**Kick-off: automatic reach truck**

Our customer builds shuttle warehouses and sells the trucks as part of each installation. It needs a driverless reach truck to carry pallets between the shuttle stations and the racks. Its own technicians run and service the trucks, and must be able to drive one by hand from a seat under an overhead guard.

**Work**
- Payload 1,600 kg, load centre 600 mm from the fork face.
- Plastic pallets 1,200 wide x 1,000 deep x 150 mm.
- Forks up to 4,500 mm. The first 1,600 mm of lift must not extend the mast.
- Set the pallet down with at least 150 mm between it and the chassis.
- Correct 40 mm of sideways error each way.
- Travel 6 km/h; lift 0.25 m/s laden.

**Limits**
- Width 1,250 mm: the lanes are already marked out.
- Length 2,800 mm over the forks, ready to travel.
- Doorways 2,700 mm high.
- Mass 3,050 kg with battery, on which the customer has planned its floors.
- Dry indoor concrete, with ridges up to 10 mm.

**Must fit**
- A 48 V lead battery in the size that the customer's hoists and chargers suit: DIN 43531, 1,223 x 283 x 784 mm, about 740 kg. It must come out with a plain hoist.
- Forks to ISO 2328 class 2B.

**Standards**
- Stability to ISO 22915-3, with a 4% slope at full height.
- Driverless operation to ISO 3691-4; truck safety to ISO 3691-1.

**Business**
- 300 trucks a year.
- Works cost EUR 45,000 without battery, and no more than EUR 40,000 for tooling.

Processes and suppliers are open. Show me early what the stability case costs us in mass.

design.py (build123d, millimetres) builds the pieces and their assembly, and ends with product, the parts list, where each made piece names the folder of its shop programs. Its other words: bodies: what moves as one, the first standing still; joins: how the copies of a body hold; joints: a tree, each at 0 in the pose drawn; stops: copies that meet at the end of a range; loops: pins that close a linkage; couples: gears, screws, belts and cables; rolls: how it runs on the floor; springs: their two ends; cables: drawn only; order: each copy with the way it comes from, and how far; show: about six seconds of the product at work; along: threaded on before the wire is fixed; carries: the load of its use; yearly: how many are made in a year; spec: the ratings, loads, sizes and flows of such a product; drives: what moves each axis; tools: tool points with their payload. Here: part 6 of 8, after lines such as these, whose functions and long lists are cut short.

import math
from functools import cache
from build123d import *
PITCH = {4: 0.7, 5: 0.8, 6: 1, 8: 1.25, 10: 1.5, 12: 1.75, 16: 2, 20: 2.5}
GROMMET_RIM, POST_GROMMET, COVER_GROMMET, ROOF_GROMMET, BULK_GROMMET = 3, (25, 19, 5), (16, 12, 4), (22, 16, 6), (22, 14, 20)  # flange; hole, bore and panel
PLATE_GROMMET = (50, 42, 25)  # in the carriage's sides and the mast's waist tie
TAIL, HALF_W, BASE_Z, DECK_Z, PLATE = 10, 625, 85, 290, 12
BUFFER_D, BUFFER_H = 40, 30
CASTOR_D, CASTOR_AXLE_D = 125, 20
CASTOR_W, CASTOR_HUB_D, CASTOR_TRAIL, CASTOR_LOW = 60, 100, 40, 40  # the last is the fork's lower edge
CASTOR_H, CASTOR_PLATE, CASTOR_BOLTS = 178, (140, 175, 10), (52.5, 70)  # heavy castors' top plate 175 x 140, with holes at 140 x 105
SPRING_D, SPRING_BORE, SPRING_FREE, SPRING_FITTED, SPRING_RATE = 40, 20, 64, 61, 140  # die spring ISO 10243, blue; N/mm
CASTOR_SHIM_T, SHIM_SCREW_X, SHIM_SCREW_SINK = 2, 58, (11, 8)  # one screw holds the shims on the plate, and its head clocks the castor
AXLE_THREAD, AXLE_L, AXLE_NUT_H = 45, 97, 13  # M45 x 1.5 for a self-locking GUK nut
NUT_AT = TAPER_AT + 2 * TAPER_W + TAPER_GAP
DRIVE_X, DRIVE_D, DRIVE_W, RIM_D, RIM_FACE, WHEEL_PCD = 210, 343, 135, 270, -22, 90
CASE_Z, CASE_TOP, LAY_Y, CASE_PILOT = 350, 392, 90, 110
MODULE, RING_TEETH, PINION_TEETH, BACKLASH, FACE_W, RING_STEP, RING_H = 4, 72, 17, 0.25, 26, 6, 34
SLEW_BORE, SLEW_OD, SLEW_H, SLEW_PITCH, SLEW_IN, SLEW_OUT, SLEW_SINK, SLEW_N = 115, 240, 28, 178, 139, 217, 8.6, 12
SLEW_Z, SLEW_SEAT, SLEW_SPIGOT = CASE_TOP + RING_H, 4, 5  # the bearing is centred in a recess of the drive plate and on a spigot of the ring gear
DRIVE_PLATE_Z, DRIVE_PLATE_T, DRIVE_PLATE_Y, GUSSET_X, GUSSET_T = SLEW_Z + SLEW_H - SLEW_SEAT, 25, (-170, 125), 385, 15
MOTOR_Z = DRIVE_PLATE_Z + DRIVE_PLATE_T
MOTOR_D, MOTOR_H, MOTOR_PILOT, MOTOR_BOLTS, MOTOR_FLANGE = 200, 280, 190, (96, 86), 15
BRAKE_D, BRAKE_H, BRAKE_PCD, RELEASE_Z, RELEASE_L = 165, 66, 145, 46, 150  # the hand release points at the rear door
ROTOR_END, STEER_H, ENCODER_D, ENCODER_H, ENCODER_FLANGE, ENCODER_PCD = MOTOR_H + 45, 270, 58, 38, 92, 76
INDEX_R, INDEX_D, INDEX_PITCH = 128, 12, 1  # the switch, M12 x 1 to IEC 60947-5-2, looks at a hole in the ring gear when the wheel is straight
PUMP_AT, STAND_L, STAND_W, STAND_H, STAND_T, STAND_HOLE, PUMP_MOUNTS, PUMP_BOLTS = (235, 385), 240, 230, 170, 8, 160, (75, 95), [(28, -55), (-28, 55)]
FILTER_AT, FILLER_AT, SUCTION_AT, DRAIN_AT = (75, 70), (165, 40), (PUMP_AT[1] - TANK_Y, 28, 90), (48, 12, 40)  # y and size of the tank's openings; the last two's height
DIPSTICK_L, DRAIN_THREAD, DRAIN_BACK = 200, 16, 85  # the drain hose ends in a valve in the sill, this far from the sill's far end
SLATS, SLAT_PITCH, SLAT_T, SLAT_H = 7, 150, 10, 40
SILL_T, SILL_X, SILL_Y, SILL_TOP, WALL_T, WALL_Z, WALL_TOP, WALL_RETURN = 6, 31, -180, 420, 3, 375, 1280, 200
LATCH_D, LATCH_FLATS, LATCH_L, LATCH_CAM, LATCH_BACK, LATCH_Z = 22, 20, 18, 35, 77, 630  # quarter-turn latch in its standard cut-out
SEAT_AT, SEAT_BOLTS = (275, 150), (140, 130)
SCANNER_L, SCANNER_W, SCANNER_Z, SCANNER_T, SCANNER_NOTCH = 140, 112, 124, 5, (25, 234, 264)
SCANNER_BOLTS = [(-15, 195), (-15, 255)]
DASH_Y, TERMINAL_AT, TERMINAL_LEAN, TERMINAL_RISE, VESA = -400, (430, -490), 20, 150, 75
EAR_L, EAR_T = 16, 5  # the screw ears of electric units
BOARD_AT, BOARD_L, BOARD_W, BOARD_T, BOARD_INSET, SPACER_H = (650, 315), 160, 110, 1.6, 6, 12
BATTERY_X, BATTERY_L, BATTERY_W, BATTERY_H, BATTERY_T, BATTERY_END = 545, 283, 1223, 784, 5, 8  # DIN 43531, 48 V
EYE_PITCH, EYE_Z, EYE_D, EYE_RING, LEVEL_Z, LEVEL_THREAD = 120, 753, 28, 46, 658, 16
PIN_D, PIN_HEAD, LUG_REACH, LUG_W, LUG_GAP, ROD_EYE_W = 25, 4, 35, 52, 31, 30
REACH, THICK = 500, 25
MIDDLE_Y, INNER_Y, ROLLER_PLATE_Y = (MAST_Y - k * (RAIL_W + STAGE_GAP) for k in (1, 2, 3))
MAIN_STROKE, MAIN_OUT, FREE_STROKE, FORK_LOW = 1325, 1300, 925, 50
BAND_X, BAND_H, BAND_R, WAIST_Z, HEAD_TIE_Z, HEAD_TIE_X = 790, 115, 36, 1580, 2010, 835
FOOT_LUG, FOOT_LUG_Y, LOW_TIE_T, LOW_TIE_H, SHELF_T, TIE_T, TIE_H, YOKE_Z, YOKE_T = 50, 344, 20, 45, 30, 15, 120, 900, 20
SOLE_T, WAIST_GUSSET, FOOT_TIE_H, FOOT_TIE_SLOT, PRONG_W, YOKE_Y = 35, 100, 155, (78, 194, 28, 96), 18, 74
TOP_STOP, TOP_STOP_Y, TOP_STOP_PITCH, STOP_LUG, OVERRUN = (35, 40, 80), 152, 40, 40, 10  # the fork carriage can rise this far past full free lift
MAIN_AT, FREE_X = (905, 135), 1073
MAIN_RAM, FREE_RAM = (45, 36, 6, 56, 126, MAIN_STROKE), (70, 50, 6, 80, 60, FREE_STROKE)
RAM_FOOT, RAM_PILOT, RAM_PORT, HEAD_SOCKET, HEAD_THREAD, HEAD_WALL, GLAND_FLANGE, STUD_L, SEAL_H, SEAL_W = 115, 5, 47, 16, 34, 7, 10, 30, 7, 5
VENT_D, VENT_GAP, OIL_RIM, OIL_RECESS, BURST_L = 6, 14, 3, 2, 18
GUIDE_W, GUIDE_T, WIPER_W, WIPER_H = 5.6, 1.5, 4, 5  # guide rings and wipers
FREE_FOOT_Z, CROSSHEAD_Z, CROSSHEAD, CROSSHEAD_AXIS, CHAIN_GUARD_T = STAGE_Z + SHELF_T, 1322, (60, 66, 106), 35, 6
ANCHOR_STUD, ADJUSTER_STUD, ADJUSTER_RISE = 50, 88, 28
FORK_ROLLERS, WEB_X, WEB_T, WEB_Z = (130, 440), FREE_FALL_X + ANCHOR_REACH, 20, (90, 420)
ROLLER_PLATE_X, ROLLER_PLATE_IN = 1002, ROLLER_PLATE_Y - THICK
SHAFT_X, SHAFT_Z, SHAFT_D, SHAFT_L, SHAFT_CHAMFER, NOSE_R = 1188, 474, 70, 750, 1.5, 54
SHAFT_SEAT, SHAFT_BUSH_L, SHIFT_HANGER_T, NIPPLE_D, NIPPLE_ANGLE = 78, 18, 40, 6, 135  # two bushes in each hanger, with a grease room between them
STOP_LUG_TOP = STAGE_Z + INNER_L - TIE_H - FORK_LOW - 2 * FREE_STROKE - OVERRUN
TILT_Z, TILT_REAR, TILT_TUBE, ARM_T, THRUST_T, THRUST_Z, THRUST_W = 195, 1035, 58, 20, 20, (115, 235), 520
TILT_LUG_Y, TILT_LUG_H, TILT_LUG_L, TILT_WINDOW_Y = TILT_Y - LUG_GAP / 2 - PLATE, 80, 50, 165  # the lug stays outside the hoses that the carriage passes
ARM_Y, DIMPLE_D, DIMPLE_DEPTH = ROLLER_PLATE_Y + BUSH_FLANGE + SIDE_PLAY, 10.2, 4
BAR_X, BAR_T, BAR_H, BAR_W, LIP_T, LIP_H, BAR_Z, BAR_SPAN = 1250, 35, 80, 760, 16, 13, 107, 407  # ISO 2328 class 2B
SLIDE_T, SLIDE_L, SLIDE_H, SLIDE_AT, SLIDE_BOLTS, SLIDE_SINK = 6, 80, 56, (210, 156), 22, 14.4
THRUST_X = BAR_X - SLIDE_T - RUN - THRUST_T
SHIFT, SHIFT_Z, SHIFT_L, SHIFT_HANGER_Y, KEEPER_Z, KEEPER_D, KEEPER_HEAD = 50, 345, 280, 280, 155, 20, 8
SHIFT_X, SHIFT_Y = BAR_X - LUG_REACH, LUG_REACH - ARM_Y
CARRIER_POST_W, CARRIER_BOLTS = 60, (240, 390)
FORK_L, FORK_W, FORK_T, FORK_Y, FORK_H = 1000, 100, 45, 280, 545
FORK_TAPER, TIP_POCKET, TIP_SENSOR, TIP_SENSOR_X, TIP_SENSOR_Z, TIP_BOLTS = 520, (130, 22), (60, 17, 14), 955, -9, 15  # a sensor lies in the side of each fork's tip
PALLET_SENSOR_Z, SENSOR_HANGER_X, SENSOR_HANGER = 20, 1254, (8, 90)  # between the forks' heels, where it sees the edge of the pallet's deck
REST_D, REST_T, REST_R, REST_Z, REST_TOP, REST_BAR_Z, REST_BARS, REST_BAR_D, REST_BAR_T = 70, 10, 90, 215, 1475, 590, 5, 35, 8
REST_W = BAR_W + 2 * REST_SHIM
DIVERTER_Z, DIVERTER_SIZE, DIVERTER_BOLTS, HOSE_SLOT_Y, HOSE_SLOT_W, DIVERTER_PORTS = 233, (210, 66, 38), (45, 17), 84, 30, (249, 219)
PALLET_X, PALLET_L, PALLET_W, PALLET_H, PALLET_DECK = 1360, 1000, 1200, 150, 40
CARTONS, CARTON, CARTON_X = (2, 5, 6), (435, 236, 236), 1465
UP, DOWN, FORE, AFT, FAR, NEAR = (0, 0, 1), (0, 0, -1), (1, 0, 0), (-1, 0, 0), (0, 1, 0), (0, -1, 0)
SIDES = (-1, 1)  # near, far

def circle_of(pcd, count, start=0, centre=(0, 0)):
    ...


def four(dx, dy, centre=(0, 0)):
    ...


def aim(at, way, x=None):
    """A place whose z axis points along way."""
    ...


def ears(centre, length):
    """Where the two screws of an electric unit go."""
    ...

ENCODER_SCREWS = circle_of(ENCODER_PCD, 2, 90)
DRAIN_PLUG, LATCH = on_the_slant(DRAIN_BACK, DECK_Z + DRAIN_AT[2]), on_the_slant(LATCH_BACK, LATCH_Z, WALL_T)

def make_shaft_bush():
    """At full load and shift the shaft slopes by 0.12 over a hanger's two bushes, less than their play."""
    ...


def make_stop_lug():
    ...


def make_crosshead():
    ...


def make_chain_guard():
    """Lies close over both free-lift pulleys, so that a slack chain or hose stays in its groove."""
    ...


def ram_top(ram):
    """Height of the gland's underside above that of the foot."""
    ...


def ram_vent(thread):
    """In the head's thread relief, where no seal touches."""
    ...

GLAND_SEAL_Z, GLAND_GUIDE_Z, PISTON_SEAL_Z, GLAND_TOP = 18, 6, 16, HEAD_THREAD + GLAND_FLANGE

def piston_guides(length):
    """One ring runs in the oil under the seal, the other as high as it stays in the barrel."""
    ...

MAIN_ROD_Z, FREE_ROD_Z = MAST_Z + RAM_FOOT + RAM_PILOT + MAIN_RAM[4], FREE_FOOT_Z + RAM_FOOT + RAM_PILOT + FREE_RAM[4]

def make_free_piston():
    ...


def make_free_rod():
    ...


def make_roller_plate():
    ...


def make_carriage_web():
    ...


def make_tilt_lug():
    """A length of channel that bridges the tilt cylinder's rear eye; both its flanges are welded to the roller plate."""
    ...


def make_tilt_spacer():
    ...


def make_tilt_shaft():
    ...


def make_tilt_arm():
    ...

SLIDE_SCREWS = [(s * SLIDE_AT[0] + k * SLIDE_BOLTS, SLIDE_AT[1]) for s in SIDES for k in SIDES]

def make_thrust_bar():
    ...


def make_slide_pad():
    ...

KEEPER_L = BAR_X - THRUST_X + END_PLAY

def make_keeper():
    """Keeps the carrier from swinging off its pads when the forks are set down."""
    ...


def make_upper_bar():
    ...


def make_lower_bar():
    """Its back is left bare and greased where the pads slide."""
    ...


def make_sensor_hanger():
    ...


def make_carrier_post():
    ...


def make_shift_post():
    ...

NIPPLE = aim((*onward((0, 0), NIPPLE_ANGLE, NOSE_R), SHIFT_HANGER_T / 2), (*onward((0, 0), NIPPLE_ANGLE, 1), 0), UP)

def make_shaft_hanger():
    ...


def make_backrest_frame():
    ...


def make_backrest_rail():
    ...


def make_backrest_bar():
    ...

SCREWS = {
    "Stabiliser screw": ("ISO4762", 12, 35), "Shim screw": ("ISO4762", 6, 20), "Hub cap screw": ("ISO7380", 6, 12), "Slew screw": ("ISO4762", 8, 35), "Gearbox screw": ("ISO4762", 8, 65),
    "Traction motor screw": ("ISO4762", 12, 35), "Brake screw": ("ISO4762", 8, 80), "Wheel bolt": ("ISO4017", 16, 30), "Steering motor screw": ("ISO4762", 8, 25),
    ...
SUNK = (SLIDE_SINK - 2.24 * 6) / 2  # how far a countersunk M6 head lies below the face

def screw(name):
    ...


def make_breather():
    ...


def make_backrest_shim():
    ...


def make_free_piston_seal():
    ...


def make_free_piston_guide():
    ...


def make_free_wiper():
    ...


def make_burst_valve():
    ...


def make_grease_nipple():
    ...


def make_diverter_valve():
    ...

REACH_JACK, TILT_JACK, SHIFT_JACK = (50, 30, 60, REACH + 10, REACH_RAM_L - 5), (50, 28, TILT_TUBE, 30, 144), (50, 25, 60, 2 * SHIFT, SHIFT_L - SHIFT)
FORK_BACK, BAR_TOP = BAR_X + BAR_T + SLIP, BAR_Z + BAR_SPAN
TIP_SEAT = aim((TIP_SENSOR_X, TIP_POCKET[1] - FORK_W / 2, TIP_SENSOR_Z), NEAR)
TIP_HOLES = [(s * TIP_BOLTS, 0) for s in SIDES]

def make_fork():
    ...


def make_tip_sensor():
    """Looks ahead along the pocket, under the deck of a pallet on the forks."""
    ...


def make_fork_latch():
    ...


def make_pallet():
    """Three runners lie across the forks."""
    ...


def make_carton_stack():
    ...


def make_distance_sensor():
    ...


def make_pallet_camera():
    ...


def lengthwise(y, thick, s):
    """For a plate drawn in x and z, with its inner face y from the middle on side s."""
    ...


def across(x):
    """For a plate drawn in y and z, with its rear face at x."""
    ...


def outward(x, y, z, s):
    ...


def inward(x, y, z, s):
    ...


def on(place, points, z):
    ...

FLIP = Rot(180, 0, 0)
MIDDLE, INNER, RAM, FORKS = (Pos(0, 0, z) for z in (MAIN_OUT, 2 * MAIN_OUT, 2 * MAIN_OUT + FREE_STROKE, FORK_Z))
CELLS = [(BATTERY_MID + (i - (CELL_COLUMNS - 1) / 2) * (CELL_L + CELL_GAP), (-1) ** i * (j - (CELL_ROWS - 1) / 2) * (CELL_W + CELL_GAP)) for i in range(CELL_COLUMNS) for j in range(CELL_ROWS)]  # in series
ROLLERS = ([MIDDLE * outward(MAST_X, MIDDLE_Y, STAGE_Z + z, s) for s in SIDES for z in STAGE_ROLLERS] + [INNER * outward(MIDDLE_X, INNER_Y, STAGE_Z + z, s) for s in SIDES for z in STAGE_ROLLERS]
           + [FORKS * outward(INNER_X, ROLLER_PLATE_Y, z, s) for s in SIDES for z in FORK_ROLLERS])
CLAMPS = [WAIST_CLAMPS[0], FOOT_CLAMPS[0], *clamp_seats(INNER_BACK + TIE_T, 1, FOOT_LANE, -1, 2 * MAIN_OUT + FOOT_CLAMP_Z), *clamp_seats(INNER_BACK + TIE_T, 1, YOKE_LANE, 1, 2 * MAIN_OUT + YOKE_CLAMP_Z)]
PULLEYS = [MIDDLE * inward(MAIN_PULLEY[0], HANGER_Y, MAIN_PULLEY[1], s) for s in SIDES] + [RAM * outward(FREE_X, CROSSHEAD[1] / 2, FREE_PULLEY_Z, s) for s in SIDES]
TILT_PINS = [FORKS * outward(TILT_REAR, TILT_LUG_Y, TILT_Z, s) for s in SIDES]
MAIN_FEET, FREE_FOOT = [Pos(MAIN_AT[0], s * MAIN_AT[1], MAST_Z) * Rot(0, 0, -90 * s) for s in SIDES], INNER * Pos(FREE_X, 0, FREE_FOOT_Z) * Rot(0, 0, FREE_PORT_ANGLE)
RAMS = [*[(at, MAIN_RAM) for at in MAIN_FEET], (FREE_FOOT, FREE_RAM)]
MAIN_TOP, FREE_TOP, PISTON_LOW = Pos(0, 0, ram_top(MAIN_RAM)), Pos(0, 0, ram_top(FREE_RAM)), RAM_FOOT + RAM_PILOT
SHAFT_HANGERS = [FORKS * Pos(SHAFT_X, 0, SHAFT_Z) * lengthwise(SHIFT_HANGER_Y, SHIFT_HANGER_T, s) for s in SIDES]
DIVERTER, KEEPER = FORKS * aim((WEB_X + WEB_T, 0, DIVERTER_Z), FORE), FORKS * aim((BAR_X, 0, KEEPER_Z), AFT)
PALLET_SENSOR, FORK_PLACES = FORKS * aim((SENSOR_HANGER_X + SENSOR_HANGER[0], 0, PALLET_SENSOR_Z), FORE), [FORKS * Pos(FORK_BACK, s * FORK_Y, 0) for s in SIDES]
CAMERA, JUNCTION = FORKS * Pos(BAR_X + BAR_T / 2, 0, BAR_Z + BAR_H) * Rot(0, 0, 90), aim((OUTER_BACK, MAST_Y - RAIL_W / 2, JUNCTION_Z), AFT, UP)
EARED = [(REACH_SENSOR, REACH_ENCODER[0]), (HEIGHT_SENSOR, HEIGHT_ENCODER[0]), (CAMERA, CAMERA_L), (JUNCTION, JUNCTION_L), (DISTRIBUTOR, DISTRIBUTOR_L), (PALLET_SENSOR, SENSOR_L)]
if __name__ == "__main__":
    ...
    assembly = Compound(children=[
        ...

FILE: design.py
        FREE_FOOT * FREE_TOP * Pos(0, 0, GLAND_TOP - WIPER_H) * make_free_wiper(),  # Free wiper-1
        *[FREE_FOOT * Pos(0, 0, PISTON_LOW + FREE_STROKE + z + 0.1) * make_free_piston_guide() for z in piston_guides(FREE_RAM[4])],  # Free piston guide
        FREE_FOOT * Pos(0, 0, PISTON_LOW + FREE_STROKE) * make_free_piston(),  # Free piston-1
        FREE_FOOT * Pos(0, 0, PISTON_LOW + FREE_STROKE + PISTON_SEAL_Z + SEAL_H + 1) * FLIP * make_free_piston_seal(),  # Free piston seal-1
        RAM * Pos(FREE_X, 0, FREE_ROD_Z) * make_free_rod(),  # Free rod-1
        RAM * Pos(FREE_X, 0, CROSSHEAD_Z) * make_crosshead(),  # Crosshead-1
        RAM * Pos(FREE_X, 0, CROSSHEAD_Z + CROSSHEAD[2]) * make_chain_guard(),  # Chain guard-1
        RAM * Pos(FREE_X, 0, CROSSHEAD_Z + CROSSHEAD[2] + CHAIN_GUARD_T) * screw("Crosshead bolt"),  # Crosshead bolt-1
        *[at * Pos(0, 0, -thick) * FLIP * screw("Ram foot bolt") for at, thick in zip([*MAIN_FEET, FREE_FOOT], (SOLE_T, SOLE_T, SHELF_T))],  # Ram foot bolt
        *[at * aim((ram[0] / 2 + ram[2], 0, RAM_PORT), FORE) * make_burst_valve() for at, ram in RAMS],  # Burst valve
        *[at * Pos(0, 0, ram_top(ram)) * ram_vent(ram[3]) * make_breather() for at, ram in RAMS],  # Breather
        # fork carriage and tilt frame
        *[FORKS * lengthwise(ROLLER_PLATE_IN, THICK, s) * make_roller_plate() for s in SIDES],  # Roller plate
        FORKS * across(WEB_X) * make_carriage_web(),  # Carriage web-1
        *[FORKS * aim((TILT_REAR, s * TILT_LUG_Y, TILT_Z), FORE, (0, 0, -s)) * make_tilt_lug() for s in SIDES],  # Tilt lug
        *[at * Pos(0, 0, PLATE + LUG_GAP) * make_tilt_spacer() for at in TILT_PINS],  # Tilt spacer
        *[FORKS * inward(ROLLER_PLATE_X + STOP_LUG / 2, ROLLER_PLATE_IN, STOP_LUG_TOP - STOP_LUG / 2, s) * make_stop_lug() for s in SIDES],  # Stop lug
        *[FORKS * inward(SHAFT_X, y, SHAFT_Z, s) * make_shaft_bush() for y in (ROLLER_PLATE_Y, SHIFT_HANGER_Y + SHIFT_HANGER_T) for s in SIDES],  # Shaft bush
        *[FORKS * outward(SHAFT_X, SHIFT_HANGER_Y, SHAFT_Z, s) * make_shaft_bush() for s in SIDES],  # Shaft bush
        DIVERTER * make_diverter_valve(),  # Diverter valve-1
        *[DIVERTER * Pos(s * DIVERTER_BOLTS[0], DIVERTER_BOLTS[1], DIVERTER_SIZE[2]) * screw("Diverter screw") for s in SIDES],  # Diverter screw
        FORKS * aim((SHAFT_X, 0, SHAFT_Z), FAR) * make_tilt_shaft(),  # Tilt shaft-1
        *[FORKS * Pos(SHAFT_X, 0, SHAFT_Z) * lengthwise(ARM_Y, ARM_T, s) * make_tilt_arm() for s in SIDES],  # Tilt arm
        *[FORKS * Pos(SHAFT_X, s * (ARM_Y + ARM_T / 2), SHAFT_Z + SHAFT_D / 2 - DIMPLE_DEPTH - 0.4 + SCREWS["Shaft set screw"][2]) * screw("Shaft set screw") for s in SIDES],  # Shaft set screw
        FORKS * across(THRUST_X) * make_thrust_bar(),  # Thrust bar-1
        *[FORKS * aim((THRUST_X + THRUST_T, s * SLIDE_AT[0], SLIDE_AT[1]), FORE) * make_slide_pad() for s in SIDES],  # Slide pad
        *[FORKS * aim((THRUST_X + THRUST_T + SLIDE_T - SUNK, *p), FORE) * screw("Pad screw") for p in SLIDE_SCREWS],  # Pad screw
        # fork carrier
        FORKS * Pos(BAR_X, 0, BAR_TOP - BAR_H) * Rot(0, 0, 90) * make_upper_bar(),  # Upper bar-1
        FORKS * aim((BAR_X, 0, BAR_Z + BAR_H), DOWN, NEAR) * make_lower_bar(),  # Lower bar-1
        *[FORKS * Pos(BAR_X + BAR_T / 2, s * (BAR_W - CARRIER_POST_W) / 2, BAR_Z + BAR_H) * Rot(0, 0, 90 + 90 * s) * make_carrier_post() for s in SIDES],  # Carrier post
        FORKS * Pos(BAR_X + BAR_T / 2, SHIFT_Y + SHIFT_L, BAR_Z + BAR_H) * make_shift_post(),  # Shift post-1
        *[at * make_shaft_hanger() for at in SHAFT_HANGERS],  # Shaft hanger
        *[at * NIPPLE * make_grease_nipple() for at in SHAFT_HANGERS],  # Grease nipple
        KEEPER * make_keeper(),  # Keeper-1
        KEEPER * Pos(0, 0, KEEPER_L + KEEPER_HEAD) * screw("Keeper screw"),  # Keeper screw-1
        CAMERA * make_pallet_camera(),  # Pallet camera-1
        FORKS * Pos(SENSOR_HANGER_X, 0, 0) * make_sensor_hanger(),  # Sensor hanger-1
        PALLET_SENSOR * make_distance_sensor(),  # Distance sensor-1
        *[p * screw("Sensor screw") for at, length in EARED for p in on(at, ears((0, 0), length), EAR_T)],  # Sensor screw
        *[at * make_fork() for at in FORK_PLACES],  # Fork
        *[at * TIP_SEAT * make_tip_sensor() for at in FORK_PLACES],  # Tip sensor
        *[p * screw("Tip screw") for at in FORK_PLACES for p in on(at * TIP_SEAT, TIP_HOLES, TIP_SENSOR[1])],  # Tip screw
        *[FORKS * Pos(FORK_BACK - LIP_T / 2, s * FORK_Y, FORK_H) * make_fork_latch() for s in SIDES],  # Fork latch
        FORKS * Pos(BAR_X, 0, REST_Z) * make_backrest_frame(),  # Backrest frame-1
        FORKS * Pos(BAR_X + REST_D - REST_BAR_D / 2, 0, REST_BAR_Z) * make_backrest_rail(),  # Backrest rail-1
        *[FORKS * Pos(BAR_X + REST_D - REST_BAR_D / 2, (k - REST_BARS // 2) * REST_W / (REST_BARS + 1), REST_BAR_Z + REST_T) * make_backrest_bar() for k in range(REST_BARS)],  # Backrest bar
        *[FORKS * outward(BAR_X + BAR_T / 2, BAR_W / 2, z, s) * make_backrest_shim() for s in SIDES for z in CARRIER_BOLTS],  # Backrest shim
        *[FORKS * outward(BAR_X + BAR_T / 2, REST_W / 2 + REST_T, z, s) * screw("Backrest bolt") for s in SIDES for z in CARRIER_BOLTS],  # Backrest bolt
        FORKS * Pos(PALLET_X, 0, 0) * make_pallet(),  # Pallet-1
        FORKS * Pos(CARTON_X + CARTONS[0] * CARTON[0] / 2, 0, PALLET_DECK) * make_carton_stack(),  # Carton stack-1
    ])


# ======== The product
def copies(name, *numbers):
    return [f"{name}-{n}" for n in numbers or (1,)]


def series(name, first, last):
    return copies(name, *range(first, last + 1))


def ones(*names):
    return [f"{name}-1" for name in names]


def pairs(*names):
    return [f"{name}-{n}" for name in names for n in (1, 2)]


S235, S355, C45, SHAFTING, DUCTILE, BRONZE, ACETAL = "mild steel S235", "structural steel S355", "steel C45", "hardened shaft steel", "ductile iron", "phosphor bronze", "acetal (POM)"
GREY, BLACK, RED, PALE, STEEL, ZINC = "#2b2e30 paint", "#191a1c paint", "#cf3d1a paint", "#9a9ea1 paint", "steel", "zinc steel"
MADE = {
    (S235, GREY): ["Skirt", "Leg hood", "Near post shell", "Far post shell", "Rear door", "Steering shelf", "Ledge", "Motor cover", "Cable duct", "Scanner cheek", "Scanner roof", "Console cheek", "Console tray", "Dash plate",
                   "Terminal stand", "Tray half", "Battery end", "Pump stand", "Roof plate", "Near well slab", "Far well slab", "Near corner slab", "Far corner slab", "Counterweight", "Pedal floor", "Draw lug",
                   "Rear wall", "Oil hatch"],
    (S355, GREY): ["Belly plate", "Deck", "Bulkhead", "Drive plate", "Drive gusset", "Leg rail", "Leg cheek", "Leg side", "Leg deck", "Leg sole", "Battery runner", "Leg stop", "Battery stop", "Stub axle", "Post", "Guard side",
                   "Guard rear", "Guard front", "Guard slat", "Far leg rail", "Drive beam", "Drive rib", "Knee bracket"],
    (S235, RED): ["Near panel", "Far panel", "Sill"],
    (S235, BLACK): ["Top band", "Backrest frame", "Backrest rail", "Backrest bar", "Hub cap", "Chain guard"],
    (S355, BLACK): ["Roller stub", "Clevis lug", "Carriage side", "Cross plate", "Carriage floor", "Near outer rail", "Far outer rail", "Near stage rail", "Far stage rail", "Trunnion", "Mast sole", "Mast foot lug",
                    "Waist tie", "Waist gusset", "Middle foot tie", "Head tie", "Pulley hanger", "Pulley stub", "Anchor lug", "Ram shelf", "Inner tie", "Ram yoke", "Crosshead", "Main foot", "Main barrel", "Main head",
                    "Free foot", "Free barrel", "Free head", "Roller plate", "Carriage web", "Tilt lug", "Tilt arm", "Thrust bar", "Upper bar", "Lower bar", "Carrier post", "Shift post", "Shaft hanger",
                    "Inner foot tie", "Top tie", "Top stop", "Stop lug", "Reach stub", "Head guide", "Near inner rail", "Far inner rail", "Clamp lug", "Sensor hanger", "Knee stub", "Knee arm", "Knee post"],
    (S355, PALE): ["Mast block", "Mast cap"],
    (S235, ZINC): ["Lifting eye", "Tank strap", "Clamp base", "Clamp cap", "Wide clamp base", "Wide clamp cap", "Castor shim"],
    (C45, ZINC): ["Clevis pin", "Tilt pin", "Tilt spacer", "Keeper", "Chain pulley", "Free pulley"],
    (C45, STEEL): ["Load hub"],
    ("alloy steel 42CrMo4", "blackened steel"): ["Ring gear", "Steering pinion"],
    (SHAFTING, "chrome"): ["Main rod", "Free rod"],
    ("alloy steel 42CrMo4", "chrome"): ["Tilt shaft"],  # from quenched and tempered bar
    (DUCTILE, "cast iron"): ["Main gland", "Main piston", "Free gland", "Free piston"],
    (BRONZE, "bronze"): ["Shaft bush", "Trunnion bush", "Thrust pad"],
    (ACETAL, "#e8e6df plastic"): ["Slide pad", "Knee jaw"],
    ("aluminium 5052-H32", "aluminium"): ["Floor plate", "Step edge"],
    ("PC", "clear"): ["Mast screen"],
    ("ABS", "#26282a plastic"): ["Console lid"],
    ("HDPE", "#e4e0cf plastic"): ["Oil tank"],
    ("FR4", "green"): ["Valve board"]}


def thread(male, d, start, end, pitch=None):
    return {"male": male, "d": d, "pitch": pitch or PITCH[d], "from": list(start), "to": list(end)}


def tappings(d, points, z0, z1):
    return [thread(False, d, (*p, z0), (*p, z1)) for p in points]


def unit(name, finish, material, grams, threads=None, **more):
    return {"bought": name, "finish": finish, "material": material, "grams": grams, **({"threads": threads} if threads else {}), **more}


GEARBOX, SLEW, TAPER = "helical-bevel drive gearbox 20:1, oil bath, 1,000 Nm", "crossed-roller slewing bearing 115 x 240 x 28", "taper roller bearing 30210, 50 x 90 x 21.75"
TRACTION_MOTOR, STEERING_MOTOR = "AC traction motor 48 V 6.5 kW, 23 Nm rated, 52 Nm peak, with sensor bearing and fan", "AC steering motor 48 V 500 W with planetary gearbox 64:1, 110 Nm, and encoder"
PARKING_BRAKE, LEG_BRAKE, HAND_WHEEL = "spring-applied brake 60 Nm with hand release, coil 24 V 50 W", "electromagnetic load wheel brake 120 Nm, coil 24 V 36 W", "steering wheel with two-channel sensor and friction brake"
LOAD_TYRE, DRIVE_WHEEL = "press-on tyre 285 x 100, polyurethane cast on a steel band", "drive wheel 343 x 135, polyurethane cast on an iron centre, five holes on PCD 90"
CASTOR = f"sprung stabiliser castor {CASTOR_D} x {CASTOR_W}, polyurethane on iron, sealed bearings, 700 kg, {CASTOR_H} high, with spring of {SPRING_RATE} N/mm, {SPRING_FREE} mm free"
TRAVEL_ENCODER, DOOR_HINGE, DOOR_LATCH = "two-channel safety encoder 24 V, sine and cosine", "weld-on lift-off hinge 12 x 60", "quarter-turn latch M22 x 1.5 with 8 square insert and cam"
JACKS = {name: f"double-acting hydraulic cylinder {jack[0]}/{jack[1]} x {jack[3]}, 200 bar" + ", with position sensor 4-20 mA" * (name != "Reach")
         for name, jack in (("Reach", REACH_JACK), ("Tilt", TILT_JACK), ("Shift", SHIFT_JACK))}
DARK, CAST, TYRE, SEAL = "#202224 plastic", "aluminium A380", "#3a3630 plastic", "#2b6fb3 plastic"
BOUGHT = {
    "Rubber buffer": unit("rubber buffer 40 x 30, M8 stud and M8 nut", "black rubber", "rubber NR", 80, [thread(True, 8, (0, 0, 0), (0, 0, -18)), *tappings(8, [(0, 0)], BUFFER_H, BUFFER_H - 14)]),
    "Load tyre": unit(LOAD_TYRE, TYRE, "TPU", 3400), "Tyre band": unit(LOAD_TYRE, STEEL, S235, 4250),

    "Castor plate": unit(CASTOR, GREY, C45, 2850, tappings(6, [(SHIM_SCREW_X, 0)], CASTOR_H, CASTOR_H - CASTOR_PLATE[2])),
    "Castor fork": unit(CASTOR, GREY, S355, 3200), "Castor arm": unit(CASTOR, ZINC, S355, 1300),
    "Castor spring": unit(CASTOR, "#2b6fb3 paint", "spring steel", 320), "Castor hub": unit(CASTOR, GREY, "cast iron", 3450), "Castor tyre": unit(CASTOR, TYRE, "TPU", 280),
    "Drive tyre": unit(DRIVE_WHEEL, TYRE, "TPU", 5700), "Drive rim": unit(DRIVE_WHEEL, GREY, DUCTILE, 13000),
    **{name: unit("rubber grommet for a {} mm hole, bore {}, {} mm panel".format(*size), "black rubber", "rubber EPDM", 4, flexible=True)
       for name, size in (("Post grommet", POST_GROMMET), ("Cover grommet", COVER_GROMMET), ("Roof grommet", ROOF_GROMMET), ("Bulkhead grommet", BULK_GROMMET))},
    "Plate grommet": unit("rubber grommet for a {} mm hole, bore {}, {} mm panel".format(*PLATE_GROMMET), "#a9adb0 plastic", "rubber EPDM", 25, flexible=True),
    **{name: unit(f"push-in tank bush for a {at[1]} mm fitting", "black rubber", "rubber NBR", 15, flexible=True)
       for name, at in (("Filter bush", FILTER_AT), ("Filler bush", FILLER_AT), ("Suction bush", SUCTION_AT), ("Drain bush", DRAIN_AT))},
    "Drain spigot": unit("push-in hose spigot 12", ZINC, S235, 25),
    "Drain plug": unit("oil drain valve M16 x 1.5 with hose tail and screw cap", ZINC, "free-cutting steel 11SMnPb30", 60, [thread(True, DRAIN_THREAD, (0, 0, 0), (0, 0, -10), 1.5)]),
    "Hinge pin": unit(DOOR_HINGE, GREY, S235, 30), "Hinge sleeve": unit(DOOR_HINGE, GREY, S235, 18),
    "Latch housing": unit(DOOR_LATCH, BLACK, "zamak 3", 35, [thread(True, LATCH_D, (0, 0, 0), (0, 0, -LATCH_L), 1.5)]), "Latch cam": unit(DOOR_LATCH, ZINC, S235, 45),
    "Hatch screw": unit("knurled thumb screw DIN 464 M5 x 10", ZINC, "free-cutting steel 11SMnPb30", 15, [thread(True, 5, (0, 0, 0), (0, 0, -10))]),
    "Knee bush": unit("flanged composite bush 25 x 28 x 11.5", "bronze", BRONZE, 16),
    "Screen sleeve": unit("flanged spacer sleeve 8.4 x 12 x 4", ZINC, S235, 8),
    "Taper cup": unit(TAPER, STEEL, "bearing steel 100Cr6", 170), "Taper cone": unit(TAPER, STEEL, "bearing steel 100Cr6", 380),
    "Hub seal": unit("lip seal 70 x 90 x 10", "black rubber", "rubber NBR", 40), "Axle nut": unit("self-locking shaft nut GUK M45 x 1.5", STEEL, C45, 150, [thread(False, AXLE_THREAD, (0, 0, 0), (0, 0, AXLE_NUT_H), 1.5)]),
    "Leg brake magnet": unit(LEG_BRAKE, ZINC, S235, 3100), "Leg brake armature": unit(LEG_BRAKE, ZINC, S235, 1000),
    "Slew outer ring": unit(SLEW, STEEL, "bearing steel 100Cr6", 4000), "Slew inner ring": unit(SLEW, STEEL, "bearing steel 100Cr6", 2800),
    "Gearbox housing": unit(GEARBOX, GREY, "cast iron", 24000, tappings(8, circle_of(SLEW_IN, SLEW_N), CASE_TOP, CASE_TOP - 15)),
    "Gearbox input": unit(GEARBOX, STEEL, "case-hardening steel 16MnCr5", 450), "Gearbox layshaft": unit(GEARBOX, STEEL, "case-hardening steel 16MnCr5", 2600),
    "Gearbox output": unit(GEARBOX, STEEL, "case-hardening steel 16MnCr5", 7800, tappings(16, circle_of(WHEEL_PCD, 5), RIM_FACE, -2)),
    "Traction stator": unit(TRACTION_MOTOR, "aluminium", CAST, 31000, tappings(8, circle_of(BRAKE_PCD, 3, 90), MOTOR_H, MOTOR_H - 18)),
    "Traction rotor": unit(TRACTION_MOTOR, STEEL, C45, 14000, tappings(8, [(0, 0)], ROTOR_END, ROTOR_END - 16)),
    "Brake body": unit(PARKING_BRAKE, ZINC, S235, 7100, tappings(5, ENCODER_SCREWS, BRAKE_H, BRAKE_H - 10)), "Brake disc": unit(PARKING_BRAKE, "aluminium", "aluminium 6061-T6", 600),
    "Steering motor": unit(STEERING_MOTOR, BLACK, CAST, 8700, tappings(5, ENCODER_SCREWS, STEER_H, STEER_H - 10)), "Steering shaft": unit(STEERING_MOTOR, STEEL, C45, 1200),
    "Index switch": unit("inductive safety switch M12 x 1, 24 V", "nickel", "brass C360", 40, [thread(True, INDEX_D, (0, 0, 0), (0, 0, SLEW_Z - MOTOR_Z), INDEX_PITCH)]),
    "Travel encoder": unit(TRAVEL_ENCODER, "aluminium", CAST, 260),
    "Travel encoder shaft": unit(TRAVEL_ENCODER, STEEL, C45, 90, [thread(True, 8, (0, 0, ROTOR_END - MOTOR_H - BRAKE_H), (0, 0, ROTOR_END - MOTOR_H - BRAKE_H - 12))]),
    "Steering encoder": unit("two-channel multi-turn absolute safety encoder 24 V", "aluminium", CAST, 330),
    "Reach encoder": unit("two-channel absolute wire-draw safety encoder 24 V, 1 m", DARK, CAST, 600), "Height encoder": unit("two-channel absolute wire-draw safety encoder 24 V, 6 m", DARK, CAST, 1400),
    "Wire eye": unit("eye screw M6 for a measuring wire", ZINC, C45, 8, [thread(True, 6, (0, 0, 0), (0, 0, -10))]),
    "Pump motor": unit("AC pump motor 48 V 14 kW with speed sensor and fan", "aluminium", CAST, 58000, tappings(10, PUMP_BOLTS, 0, 18)),
    "Gear pump": unit("gear pump 16 cm3, 210 bar", "aluminium", CAST, 4200),
    "Return filter": unit("tank-top return filter 10 um with bypass", DARK, "PA6-GF30", 700), "Filler cap": unit("filler and breather cap 40 with dipstick", DARK, "PA6", 100),
    "Suction strainer": unit("suction strainer 100 um with hose spigot", ZINC, S235, 180),
    "Valve block": unit("proportional valve block 24 V: lift, lower, reach, auxiliary; relief 200 bar, 120 on reach; balance valves", "aluminium", "aluminium 6061-T6", 7500),
    "Diverter valve": unit("tilt and sideshift diverter valve 24 V with CAN node (coil drivers, sensor inputs and sockets) and load-holding valves, relief 160 bar on sideshift", ZINC, S355, 5800),
    "Lift distributor": unit("lift distributor with pressure-compensated lowering throttle and pressure sensor", ZINC, S355, 2600),
    "Burst valve": unit("hose-burst valve, taper stud M18 x 1.5 with sealant", ZINC, "free-cutting steel 11SMnPb30", 80, [thread(True, 18, (0, 0, 0), (0, 0, -12), 1.5)]),
    "Reach barrel": unit(JACKS["Reach"], BLACK, S355, 6500), "Reach rod": unit(JACKS["Reach"], "chrome", C45, 4200),
    "Tilt barrel": unit(JACKS["Tilt"], BLACK, S355, 1500), "Tilt rod": unit(JACKS["Tilt"], "chrome", C45, 850),
    "Shift barrel": unit(JACKS["Shift"], BLACK, S355, 2200), "Shift rod": unit(JACKS["Shift"], "chrome", C45, 1150),
    "Main rod seal": unit("U-cup 36 x 46 x 7", SEAL, "TPU", 5), "Main piston seal": unit("U-cup 35 x 45 x 7", SEAL, "TPU", 5),
    "Free rod seal": unit("U-cup 50 x 60 x 7", SEAL, "TPU", 7), "Free piston seal": unit("U-cup 60 x 70 x 7", SEAL, "TPU", 8),
    **{name: unit(f"slit guide ring {bore} x {bore + 3} x 5.6", "#6b5a3a plastic", "PTFE", 3, flexible=True)
       for name, bore in (("Main piston guide", 42), ("Free piston guide", 67), ("Main rod guide", 36), ("Free rod guide", 50))},
    "Main wiper": unit("press-in rod wiper 36 x 44 x 5", SEAL, "TPU", 6), "Free wiper": unit("press-in rod wiper 50 x 58 x 5", SEAL, "TPU", 8),
    "Pad shim": unit("shim rings DIN 988 20 x 28, pack of 2 mm", STEEL, "steel DC01", 5),
    "Backrest shim": unit("shim rings DIN 988 13 x 19, pack of 1.5 mm", ZINC, "steel DC01", 2),
    "Grease nipple": unit("grease nipple DIN 71412 A M6", ZINC, "free-cutting steel 11SMnPb30", 4, [thread(True, NIPPLE_D, (0, 0, 0), (0, 0, -5.5))]),
    "Draw pin": unit("drop pin 12 x 38 with knob", ZINC, C45, 95), "Edge guard": unit("push-on edge guard for 5 mm sheet, 120 long", "black rubber", "rubber EPDM", 15),
    "Mast roller": unit("mast roller bearing 45 x 107.7 x 31", STEEL, "bearing steel 100Cr6", 1700), "Reach roller": unit("mast roller bearing 55 x 123 x 40", STEEL, "bearing steel 100Cr6", 2800),
    "Pulley bush": unit("wrapped PTFE bush 35 x 39 x 35", "bronze", BRONZE, 65),
    "Chain anchor": unit("leaf chain anchor M16 for BL634", ZINC, "alloy steel 42CrMo4", 170, [thread(True, 16, (0, 0, 0), (0, 0, -ANCHOR_STUD))]),
    "Chain adjuster": unit("leaf chain anchor M16 for BL634, long stud", ZINC, "alloy steel 42CrMo4", 240, [thread(True, 16, (0, 0, 0), (0, 0, -ADJUSTER_STUD))]),
    "Anchor nut": {"bought": "ISO7040 M16"}, "Jam nut": {"bought": "ISO4035 M16"},
    "Breather": unit("sintered breather plug M6", "brass", "brass C360", 5, [thread(True, VENT_D, (0, 0, 0), (0, 0, -5.5))]),
    "Strap pad": unit("self-adhesive cellular rubber strip 40 x 6", "black rubber", "foam", 12),
    "Line transit": unit("split cable transit frame with rubber inserts and strain relief", DARK, "PA6-GF30", 160),
    "Pin circlip": unit("circlip DIN 471 25 x 1.2", "blackened steel", "spring steel", 2, flexible=True), "Pulley circlip": unit("circlip DIN 471 35 x 1.5", "blackened steel", "spring steel", 4, flexible=True),
    "Fork": unit("forged sensor fork 100 x 45 x 1000, ISO 2328 class 2B, with tip pocket and cable groove", BLACK, "alloy steel 42CrMo4", 49000,
                 [thread(False, 4, (TIP_SEAT * Pos(p)).position, (TIP_SEAT * Pos(*p, -10)).position) for p in TIP_HOLES]),
    "Fork latch": unit("fork latch pin 15.5, class 2", ZINC, C45, 90), "Tip sensor": unit("laser distance sensor for fork tips 24 V, 1.5 m", DARK, "zamak 3", 60),
    "Cell": unit("lead-acid traction cell 2 V 465 Ah, 3 PzS, with float plug for central filling", "#cfd2d4 plastic", "PP", 26000),
    "Level lamp": unit("electrolyte level lamp M16, 4 V, with fused leads", "#2f7fe0 plastic", "PC", 15, [thread(True, LEVEL_THREAD, (0, 0, 0), (0, 0, -12))]),
    "Inverter": unit("AC motor inverter 48 V 450 A with key input and precharge, two-channel safe torque off and CAN", DARK, CAST, 3200),
    "Vehicle computer": unit("navigation computer 24 V 40 W with CAN, Ethernet and radio", "aluminium", CAST, 2200), "Safety controller": unit("two-channel safety controller 24 V 8 W with encoder inputs and 10 A relay outputs", "#e6c019 plastic", "PC", 800),
    "Line contactor": unit("line contactor 48 V 600 A with mirror contact, coil 24 V", DARK, "PA6-GF30", 1300), "Main fuse": unit("fuse 500 A 80 V in its holder", DARK, "PA6-GF30", 200),
    "Battery plug": unit("keyed battery connector 640 A with water coupling", "#6d7174 plastic", "PA6", 1100), "Converter": unit("fused DC converter 48 V to 24 V, 600 W", "aluminium", CAST, 1500),
    "Minus bar": unit("insulated bus bar 630 A, four studs", DARK, "PA6-GF30", 300), "Control fuses": unit("fuse block 80 V with fuses of 25 A and 63 A", DARK, "PA6-GF30", 150),
    "Steering controller": unit("steering inverter 48 V 50 A with key input and precharge, two-channel safe torque off and CAN", DARK, CAST, 1100),
    "Key relay": unit("relay 80 V DC 50 A with blow-out magnet, coil 48 V 3 W with suppressor", DARK, "PA6-GF30", 200),
    "Board spacer": unit("spacer M4 x 12, male and female", "brass", "brass C360", 4, [thread(True, 4, (0, 0, 0), (0, 0, -6)), *tappings(4, [(0, 0)], SPACER_H, SPACER_H - 8)]),
    "Junction box": unit("junction box IP65 with keyed plugs", DARK, "PC", 300), "Distance sensor": unit("laser distance sensor 24 V, 2 m, CAN", DARK, "PC", 90),
    "Pallet camera": unit("stereo pallet camera 24 V 6 W with three sensor sockets", DARK, CAST, 350), "Pedal unit": unit("drive and brake pedals with Hall sensors", DARK, "PA6-GF30", 1200),
    "Beacon": unit("red LED beacon with horn 24 V 8 W, 100 dB", "#ff2a1e plastic", "PC", 300), "Navigation lidar": unit("navigation lidar 360 degrees, 24 V 10 W", DARK, CAST, 600),
    "Tail scanner": unit("safety laser scanner 270 degrees, 24 V 8 W", DARK, CAST, 1200, [thread(False, 6, (x, s * SCANNER_W / 2, z), (x, s * (SCANNER_W / 2 - 10), z)) for s in SIDES for x, z in SCANNER_BOLTS]),
    "Side scanner": unit("small safety laser scanner 24 V 4 W", "#d9b81c plastic", "PC", 280), "Floor scanner": unit("small safety laser scanner 24 V 4 W, black", DARK, "PC", 280),
    "Terminal": unit("vehicle terminal 8 inch, 24 V 20 W, with aerial", "#b9bcbe plastic", CAST, 1500, tappings(4, four(VESA / 2, VESA / 2), 0, 9)),
    "Stop button": unit("emergency stop 22 mm, two breaking contacts", "#d01818 plastic", "PA6", 60, [thread(True, 22, (0, 0, 0), (0, 0, -16), 1.5)]),
    "Key switch": unit("key switch 22 mm: off, manual, automatic, with one contact for on and one for each mode", DARK, "PA6", 70, [thread(True, 22, (0, 0, 0), (0, 0, -16), 1.5)]),
    "Panel nut": unit("panel nut M22 x 1.5", DARK, "PA6", 3, [thread(False, 22, (0, 0, 0), (0, 0, 6), 1.5)]),
    "Joystick": unit("panel-mounted Hall joystick 24 V, CAN", DARK, "PA6", 250, [thread(True, 42, (0, 0, 0), (0, 0, -16), 1.5)]),
    "Joystick nut": unit("panel nut M42 x 1.5", DARK, "PA6", 12, [thread(False, 42, (0, 0, 0), (0, 0, 8), 1.5)]),
    "Steering sensor": unit(HAND_WHEEL, DARK, "PA6-GF30", 900), "Hand wheel": unit(HAND_WHEEL, DARK, "PA6-GF30", 450),
    "Seat": unit("industrial seat on slides, with seat switch", DARK, "foam", 11000, tappings(8, four(*SEAT_BOLTS), 0, 16)),
    "Pallet": unit("plastic pallet 1200 x 1000 x 150", "#1f6fd0 plastic", "HDPE", 18000, prop=True), "Carton stack": unit("60 cartons in stretch film", "#b08d62 paint", "card", 300000, prop=True)}

PIECES = {name: {"folder": name.lower().replace(" ", "_"), "material": material, "finish": finish} for (material, finish), names in MADE.items() for name in names}
PIECES |= BOUGHT | {name: {"bought": f"{standard} M{d}x{length}"} for name, (standard, d, length) in SCREWS.items()}
PIECES["Battery end"]["threads"] = tappings(LEVEL_THREAD, [(0, LEVEL_Z)], 0, BATTERY_END)
PIECES["Drive plate"]["threads"] = [thread(False, INDEX_D, (INDEX_R, 0, DRIVE_PLATE_T), (INDEX_R, 0, 0), INDEX_PITCH)]
PIECES["Sill"]["threads"] = [thread(False, DRAIN_THREAD, DRAIN_PLUG.position, (DRAIN_PLUG * Pos(0, 0, -SILL_T)).position, 1.5)]
PIECES["Stub axle"]["threads"] = [thread(True, AXLE_THREAD, (0, 0, AXLE_L), (0, 0, NUT_AT - 1), 1.5)]
for kind, ram, rod_l in (("Main", MAIN_RAM, HEAD_TIE_Z - MAIN_ROD_Z), ("Free", FREE_RAM, CROSSHEAD_Z - FREE_ROD_Z)):
    PIECES[f"{kind} head"]["threads"] = [thread(False, ram[3], (0, 0, HEAD_THREAD), (0, 0, 4), 1.5)]
    PIECES[f"{kind} gland"]["threads"] = [thread(True, ram[3], (0, 0, 0), (0, 0, HEAD_THREAD - 4), 1.5)]
    PIECES[f"{kind} piston"]["threads"] = [thread(True, 20, (0, 0, ram[4] + STUD_L), (0, 0, ram[4] + 5))]
    PIECES[f"{kind} rod"]["threads"] = tappings(20, [(0, 0)], 0, STUD_L + 6) + tappings(20, [(0, 0)], rod_l, rod_l - STUD_L - 6)


# ---- What moves as one
def pads(first, last):
    return series("Pad shim", first, last) + series("Thrust pad", first, last)


def rollers(first):
    return series("Roller stub", first, first + 3) + series("Mast roller", first, first + 3) + pads(first, first + 3)


def clamp(n):
    """Base, cap and screws; the wide clamps are counted last."""
    kind, k = ("Clamp", n) if n <= len(CLAMPS) else ("Wide clamp", n - len(CLAMPS))
    return [f"{kind} base-{k}", f"{kind} cap-{k}", *copies("Clamp screw", 2 * n - 1, 2 * n)]


def knee_arm(n):
    return [f"Knee arm-{n}", *copies("Knee post", 2 * n - 1, 2 * n), *series("Knee jaw", 4 * n - 3, 4 * n), *series("Jaw screw", 4 * n - 3, 4 * n)]


def clevis(n):
    return [*copies("Clevis lug", 2 * n - 1, 2 * n), *copies("Clevis pin", n), *copies("Pin circlip", n)]


def chain_ends(n, *names):
    """Both ends n of one pair of chains: 1 main, 2 free lift. Adjusters are the ends behind the pulleys."""
    first_nut = 4 * n - (3 if "Jam nut" in names else 1)
    return [c for name in names for c in copies(name, 2 * n - 1, 2 * n)] + copies("Anchor nut", first_nut, first_nut + 1)


def load_wheel(n):
    return [*[f"{name}-{n}" for name in ("Load hub", "Load tyre", "Tyre band", "Hub seal", "Leg brake armature", "Hub cap")], *copies("Taper cup", 2 * n - 1, 2 * n), *series("Hub cap screw", 4 * n - 3, 4 * n)]


SIDE_NAMES, PULLEY_NAMES = ("near", "far"), ("near main pulley", "far main pulley", "near free pulley", "far free pulley")
PULLEY_COPIES, LEG_RAILS = pairs("Chain pulley", "Free pulley"), ones("Leg rail", "Far leg rail")
BODIES = {
    "chassis": ones("Belly plate"),
    "drive unit": ones("Gearbox housing", "Ring gear", "Slew inner ring") + series("Gearbox screw", 1, SLEW_N),
    "steering pinion": ones("Steering shaft", "Steering pinion") + copies("Pin circlip", 9),
    "drive wheel": ones("Gearbox output", "Drive rim", "Drive tyre") + series("Wheel bolt", 1, 5),
    "layshaft": ones("Gearbox layshaft"),
    "traction rotor": ones("Traction rotor", "Gearbox input", "Brake disc", "Travel encoder shaft"),
    "near load wheel": load_wheel(1), "far load wheel": load_wheel(2),
    **{f"{side} castor {body}": [f"Castor {part}-{n}" for part in parts] for n, side in enumerate(SIDE_NAMES, 1)
       for body, parts in (("swivel", ["fork", "spring"]), ("arm", ["arm"]), ("wheel", ["hub", "tyre"]))},
    "hand wheel": ones("Hand wheel"),
    "rear door": [*ones("Rear door", "Latch housing"), *pairs("Hinge sleeve"), "Panel nut-4"], "door latch": ones("Latch cam"),
    "rear knee arm": knee_arm(1) + pairs("Knee bush"), "front knee arm": [*knee_arm(2), "Knee bush-3", "Knee stub-2", "Pin circlip-11"],
    "reach carriage": [*ones("Cross plate", "Carriage floor", "Reach rod", "Near outer rail", "Far outer rail", "Mast sole", "Waist tie", "Top band", "Mast screen", "Junction box", "Lift distributor"),
                       *pairs("Carriage side", "Mast block", "Mast cap", "Mast foot bolt", "Side scanner", "Mast foot lug", "Trunnion", "Trunnion bush", "Main foot", "Main barrel", "Main head", "Main gland",
                              "Main rod seal", "Ram foot bolt", "Burst valve"),
                       *[c for name in ("Block screw", "Cap screw", "Side scanner screw", "Screen sleeve", "Screen screw") for c in series(name, 1, 4)], *copies("Sensor screw", 3, 4), *series("Sensor screw", 7, 10), *clevis(2),
                       *chain_ends(1, "Chain adjuster", "Jam nut"), *pairs("Waist gusset", "Breather"), "Line transit-2", *series("Transit screw", 5, 8), "Knee stub-3", "Pin circlip-12",
                       *pairs("Floor scanner", "Draw pin", "Main rod guide", "Main wiper", "Head guide", "Clamp lug"), *series("Side scanner screw", 5, 8), *ones("Height encoder", "Wire eye"),
                       *[c for name in ("Reach stub", "Reach roller", "Outer guide screw", "Plate grommet") for c in series(name, 1, 4)], *pads(13, 18), *clamp(1), *clamp(7)],
    "middle frame": [*ones("Near stage rail", "Far stage rail", "Middle foot tie", "Head tie"), *pairs("Pulley hanger", "Pulley stub", "Pulley circlip", "Main piston", "Main piston seal", "Main rod", "Ram head bolt"), *rollers(1),
                     *series("Main piston guide", 1, 4), *copies("Head guide", 3, 4), *series("Middle guide screw", 1, 4), *pads(19, 20)],
    "inner frame": ["Ram foot bolt-3", "Burst valve-3", *ones("Near inner rail", "Far inner rail", "Ram shelf", "Ram yoke", "Free foot", "Free barrel", "Free head", "Free gland", "Free rod seal"),
                    *ones("Inner foot tie", "Inner tie", "Top tie", "Free rod guide", "Free wiper"), *series("Top stop screw", 1, 4), *[c for n in (2, 3, 4, 5, 6, 8) for c in clamp(n)],
                    *pairs("Top stop", "Anchor lug"), *rollers(5), *chain_ends(1, "Chain anchor"), *chain_ends(2, "Chain adjuster", "Jam nut"), "Breather-3"],
    "free ram": [*ones("Free piston", "Free piston seal", "Free rod", "Crosshead", "Chain guard", "Crosshead bolt"), *pairs("Free piston guide"), *copies("Pulley stub", 3, 4), *copies("Pulley circlip", 3, 4)],
    "fork carriage": [*ones("Carriage web", "Diverter valve"), *pairs("Roller plate", "Stop lug", "Tilt lug", "Tilt spacer", "Tilt pin", "Shaft bush", "Diverter screw"), *copies("Pin circlip", 7, 8),
                      *copies("Anchor lug", 3, 4), *rollers(9), *chain_ends(2, "Chain anchor")],
    **{name: [PULLEY_COPIES[n - 1], *copies("Pulley bush", 2 * n - 1, 2 * n)] for n, name in enumerate(PULLEY_NAMES, 1)},
    "tilt frame": [*ones("Tilt shaft", "Thrust bar", "Shift barrel"), *pairs("Tilt arm", "Shaft set screw", "Slide pad"), *series("Pad screw", 1, 4), *clevis(3), *clevis(4), *clevis(5), "Wire eye-2"],
    **{f"{side} tilt {part}": [f"Tilt {part}-{n}"] for n, side in enumerate(SIDE_NAMES, 1) for part in ("barrel", "rod")},
    "fork carrier": [*ones("Upper bar", "Lower bar", "Shift post", "Shift rod", "Keeper", "Keeper screw", "Pallet camera", "Backrest frame", "Backrest rail", "Pallet", "Carton stack"),
                     *ones("Sensor hanger", "Distance sensor"), *copies("Sensor screw", 11, 12), *pairs("Tip sensor"), *series("Tip screw", 1, 4),
                     *pairs("Carrier post", "Shaft hanger", "Grease nipple", "Fork", "Fork latch"), *series("Shaft bush", 3, 6), *copies("Sensor screw", 5, 6), *series("Backrest bar", 1, REST_BARS), *series("Backrest shim", 1, 4),
                     *series("Backrest bolt", 1, 4), *clevis(6)]}


# ---- Joins
def joined(how, base, *others):
    return [[other, base, how] for other in others]


def weld(base, *others):
    return joined("weld", base, *others)


JOINS = [
    *weld("Skirt-1", *ones("Belly plate", "Deck", "Bulkhead", "Scanner roof"), *pairs("Scanner cheek")), *weld("Scanner roof-1", *pairs("Scanner cheek")),
    *weld("Bulkhead-1", *ones("Belly plate", "Deck", "Drive plate", "Near panel", "Far panel", "Sill", "Cable duct", "Console tray", "Knee bracket"), *copies("Ledge", 2, 4, 5, 6)),
    *weld("Deck-1", *ones("Sill", "Pump stand", "Counterweight", "Drive gusset", "Drive beam", "Drive rib"), *pairs("Post")), *weld("Drive plate-1", *ones("Drive gusset", "Drive beam", "Drive rib")),
    *weld("Belly plate-1", *pairs("Clevis lug"), *ones("Near well slab", "Far well slab")), *weld("Far panel-1", "Ledge-3"), *weld("Near panel-1", "Ledge-7"),
    *weld("Bulkhead-1", *LEG_RAILS, *pairs("Leg cheek", "Leg deck", "Leg sole"), *ones("Drive gusset", "Drive beam")), *weld("Skirt-1", *pairs("Leg side", "Leg deck", "Leg sole")),
    *weld("Guard front-1", *pairs("Guard side"), *series("Guard slat", 1, SLATS)), *weld("Guard rear-1", *ones("Near post shell", "Far post shell", "Roof plate"), *series("Guard slat", 1, SLATS)),
    *weld("Roof plate-1", *pairs("Post")), *weld("Console tray-1", *pairs("Console cheek")), *weld("Dash plate-1", "Console cheek-1"),
    *weld("Rear wall-1", "Steering shelf-1", "Ledge-1", *pairs("Hinge pin")), *weld("Rear door-1", *pairs("Hinge sleeve")),
    *weld("Tray half-1", "Tray half-2", *pairs("Battery end")), *weld("Tray half-2", *pairs("Battery end", "Draw lug")),
    *joined("clamp", "Tray half-2", "Edge guard-1"), *joined("rests", "Cross plate-1", *pairs("Draw pin")), *weld("Ram shelf-1", "Inner foot tie-1"),
    *[[f"Tray half-{n}", runner, "rests"] for n in (1, 2) for runner in pairs("Battery runner")], *[[f"Cell-{k + 1}", f"Tray half-{1 + 2 * k // len(CELLS)}", "rests"] for k in range(len(CELLS))],
    *weld("Cross plate-1", *pairs("Carriage side"), "Carriage floor-1", *copies("Clevis lug", 3, 4)), *weld("Carriage floor-1", *pairs("Carriage side")),
    *weld("Knee bracket-1", "Knee stub-1"), *weld("Knee arm-1", *pairs("Knee post")), *weld("Knee arm-2", "Knee stub-2", *copies("Knee post", 3, 4)), *weld("Carriage floor-1", "Knee stub-3"),
    *joined("press", "Knee arm-1", *pairs("Knee bush")), *joined("press", "Knee arm-2", "Knee bush-3"),
    # the foot lugs cover the rails' rear flanges, and are the gussets that hang the sole from them
    *weld("Mast sole-1", *pairs("Mast foot lug")),
    *weld("Waist tie-1", *pairs("Waist gusset", "Clamp lug")), *weld("Ram yoke-1", "Inner tie-1"), *weld("Head tie-1", *pairs("Pulley hanger")), *weld("Crosshead-1", *copies("Pulley stub", 3, 4)),
    *weld("Carriage web-1", *pairs("Roller plate"), *copies("Anchor lug", 3, 4)), *weld("Thrust bar-1", *pairs("Tilt arm"), *series("Clevis lug", 5, 8)), *weld("Tilt arm-1", *copies("Clevis lug", 9, 10)),
    *weld("Upper bar-1", "Shift post-1", *pairs("Carrier post", "Shaft hanger")), *weld("Lower bar-1", "Shift post-1", "Sensor hanger-1", *pairs("Carrier post")), *weld("Shift post-1", *copies("Clevis lug", 11, 12)),
    *weld("Backrest frame-1", "Backrest rail-1", *series("Backrest bar", 1, REST_BARS)), *weld("Backrest rail-1", *series("Backrest bar", 1, REST_BARS)),
    *weld("Free barrel-1", "Free foot-1", "Free head-1"), *[[*ones(*pair), "press"] for pair in (("Return filter", "Filter bush"), ("Filler cap", "Filler bush"), ("Suction strainer", "Suction bush"), ("Drain spigot", "Drain bush"))],
    *joined("rests", "Pallet-1", "Carton stack-1"), *joined("rests", "Deck-1", "Oil tank-1"), *joined("glue", "Tank strap-1", "Strap pad-1"),
    # the U-cups snap into their grooves
    *[[f"{kind} {seal} seal-{n}", f"{kind} {seat}-{n}", "press"] for kind, n in (("Main", 1), ("Main", 2), ("Free", 1)) for seal, seat in (("rod", "gland"), ("piston", "piston"))],
    *[[f"{kind} wiper-{n}", f"{kind} gland-{n}", "press"] for kind, n in (("Main", 1), ("Main", 2), ("Free", 1))],
    *[[f"{name}-{n}", f"Roller stub-{n}", "press"] for n in range(1, len(ROLLERS) + 1) for name in ("Mast roller", "Thrust pad")],
    *[[name, f"Reach stub-{n}", "press"] for n in range(1, 5) for name in (f"Reach roller-{n}", f"Thrust pad-{12 + n}")], *[[f"Thrust pad-{16 + n}", f"Head guide-{n}", "press"] for n in range(1, 5)],
    *[[f"Pulley bush-{n}", PULLEY_COPIES[(n - 1) // 2], "press"] for n in range(1, 2 * len(PULLEYS) + 1)]]
for n, side in enumerate(("Near", "Far"), 1):
    both = (2 * n - 1, 2 * n)
    JOINS += [
        *weld(f"Leg cheek-{n}", LEG_RAILS[n - 1], *[f"{name}-{n}" for name in ("Leg hood", "Leg deck", "Leg sole", "Stub axle")]), *weld(LEG_RAILS[n - 1], f"Stub axle-{n}"),
        *weld(f"Leg side-{n}", f"Leg hood-{n}", f"Leg sole-{n}"), *weld(f"Leg deck-{n}", f"Battery runner-{n}"), *weld(f"{side} well slab-1", f"{side} corner slab-1"),
        *weld(f"{side} panel-1", "Skirt-1", f"{side} post shell-1", f"Console cheek-{n}"), *weld(f"{side} post shell-1", f"Post-{n}", f"Guard side-{n}"), *weld(f"Battery end-{n}", *copies("Lifting eye", *both)),
        *weld(f"Carriage side-{n}", *copies("Reach stub", *both)), *weld(f"{side} outer rail-1", *ones("Mast sole", "Waist tie", "Top band"), f"Trunnion-{n}", f"Mast foot lug-{n}", f"Waist gusset-{n}"),
        *weld(f"{side} stage rail-1", "Middle foot tie-1", "Head tie-1", f"Pulley hanger-{n}", *copies("Roller stub", *both)), *weld(f"Pulley hanger-{n}", f"Pulley stub-{n}"),
        *weld(f"{side} inner rail-1", *ones("Ram shelf", "Inner foot tie", "Inner tie", "Top tie"), f"Anchor lug-{n}", *copies("Roller stub", *[4 + k for k in both])),
        *weld(f"Roller plate-{n}", f"Stop lug-{n}", f"Tilt lug-{n}", *copies("Roller stub", *[8 + k for k in both])), *weld(f"Main barrel-{n}", f"Main foot-{n}", f"Main head-{n}"),
        *joined("press", f"Load hub-{n}", f"Tyre band-{n}", f"Hub seal-{n}", *copies("Taper cup", *both)), *joined("press", f"Stub axle-{n}", f"Leg brake magnet-{n}"),
        *joined("press", f"Roller plate-{n}", f"Shaft bush-{n}"), *joined("press", f"Shaft hanger-{n}", *copies("Shaft bush", n + 2, n + 4)),
        *joined("rests", f"Fork-{n}", f"Fork latch-{n}")]


# ---- Axes
def joint(name, kind, on_body, moves, at, axis, limits=None, **more):
    return {"name": name, "type": kind, "on": on_body, "moves": moves, "at": list(at), "axis": list(axis), **({"range": list(limits)} if limits else {}), **more}


TILT_RANGE, STEER_RATIO = (-2, 4), RING_TEETH / PINION_TEETH
MAIN_RANGE, FREE_RANGE = (-MAIN_OUT, MAIN_STROKE - MAIN_OUT), (-FREE_STROKE, 0)
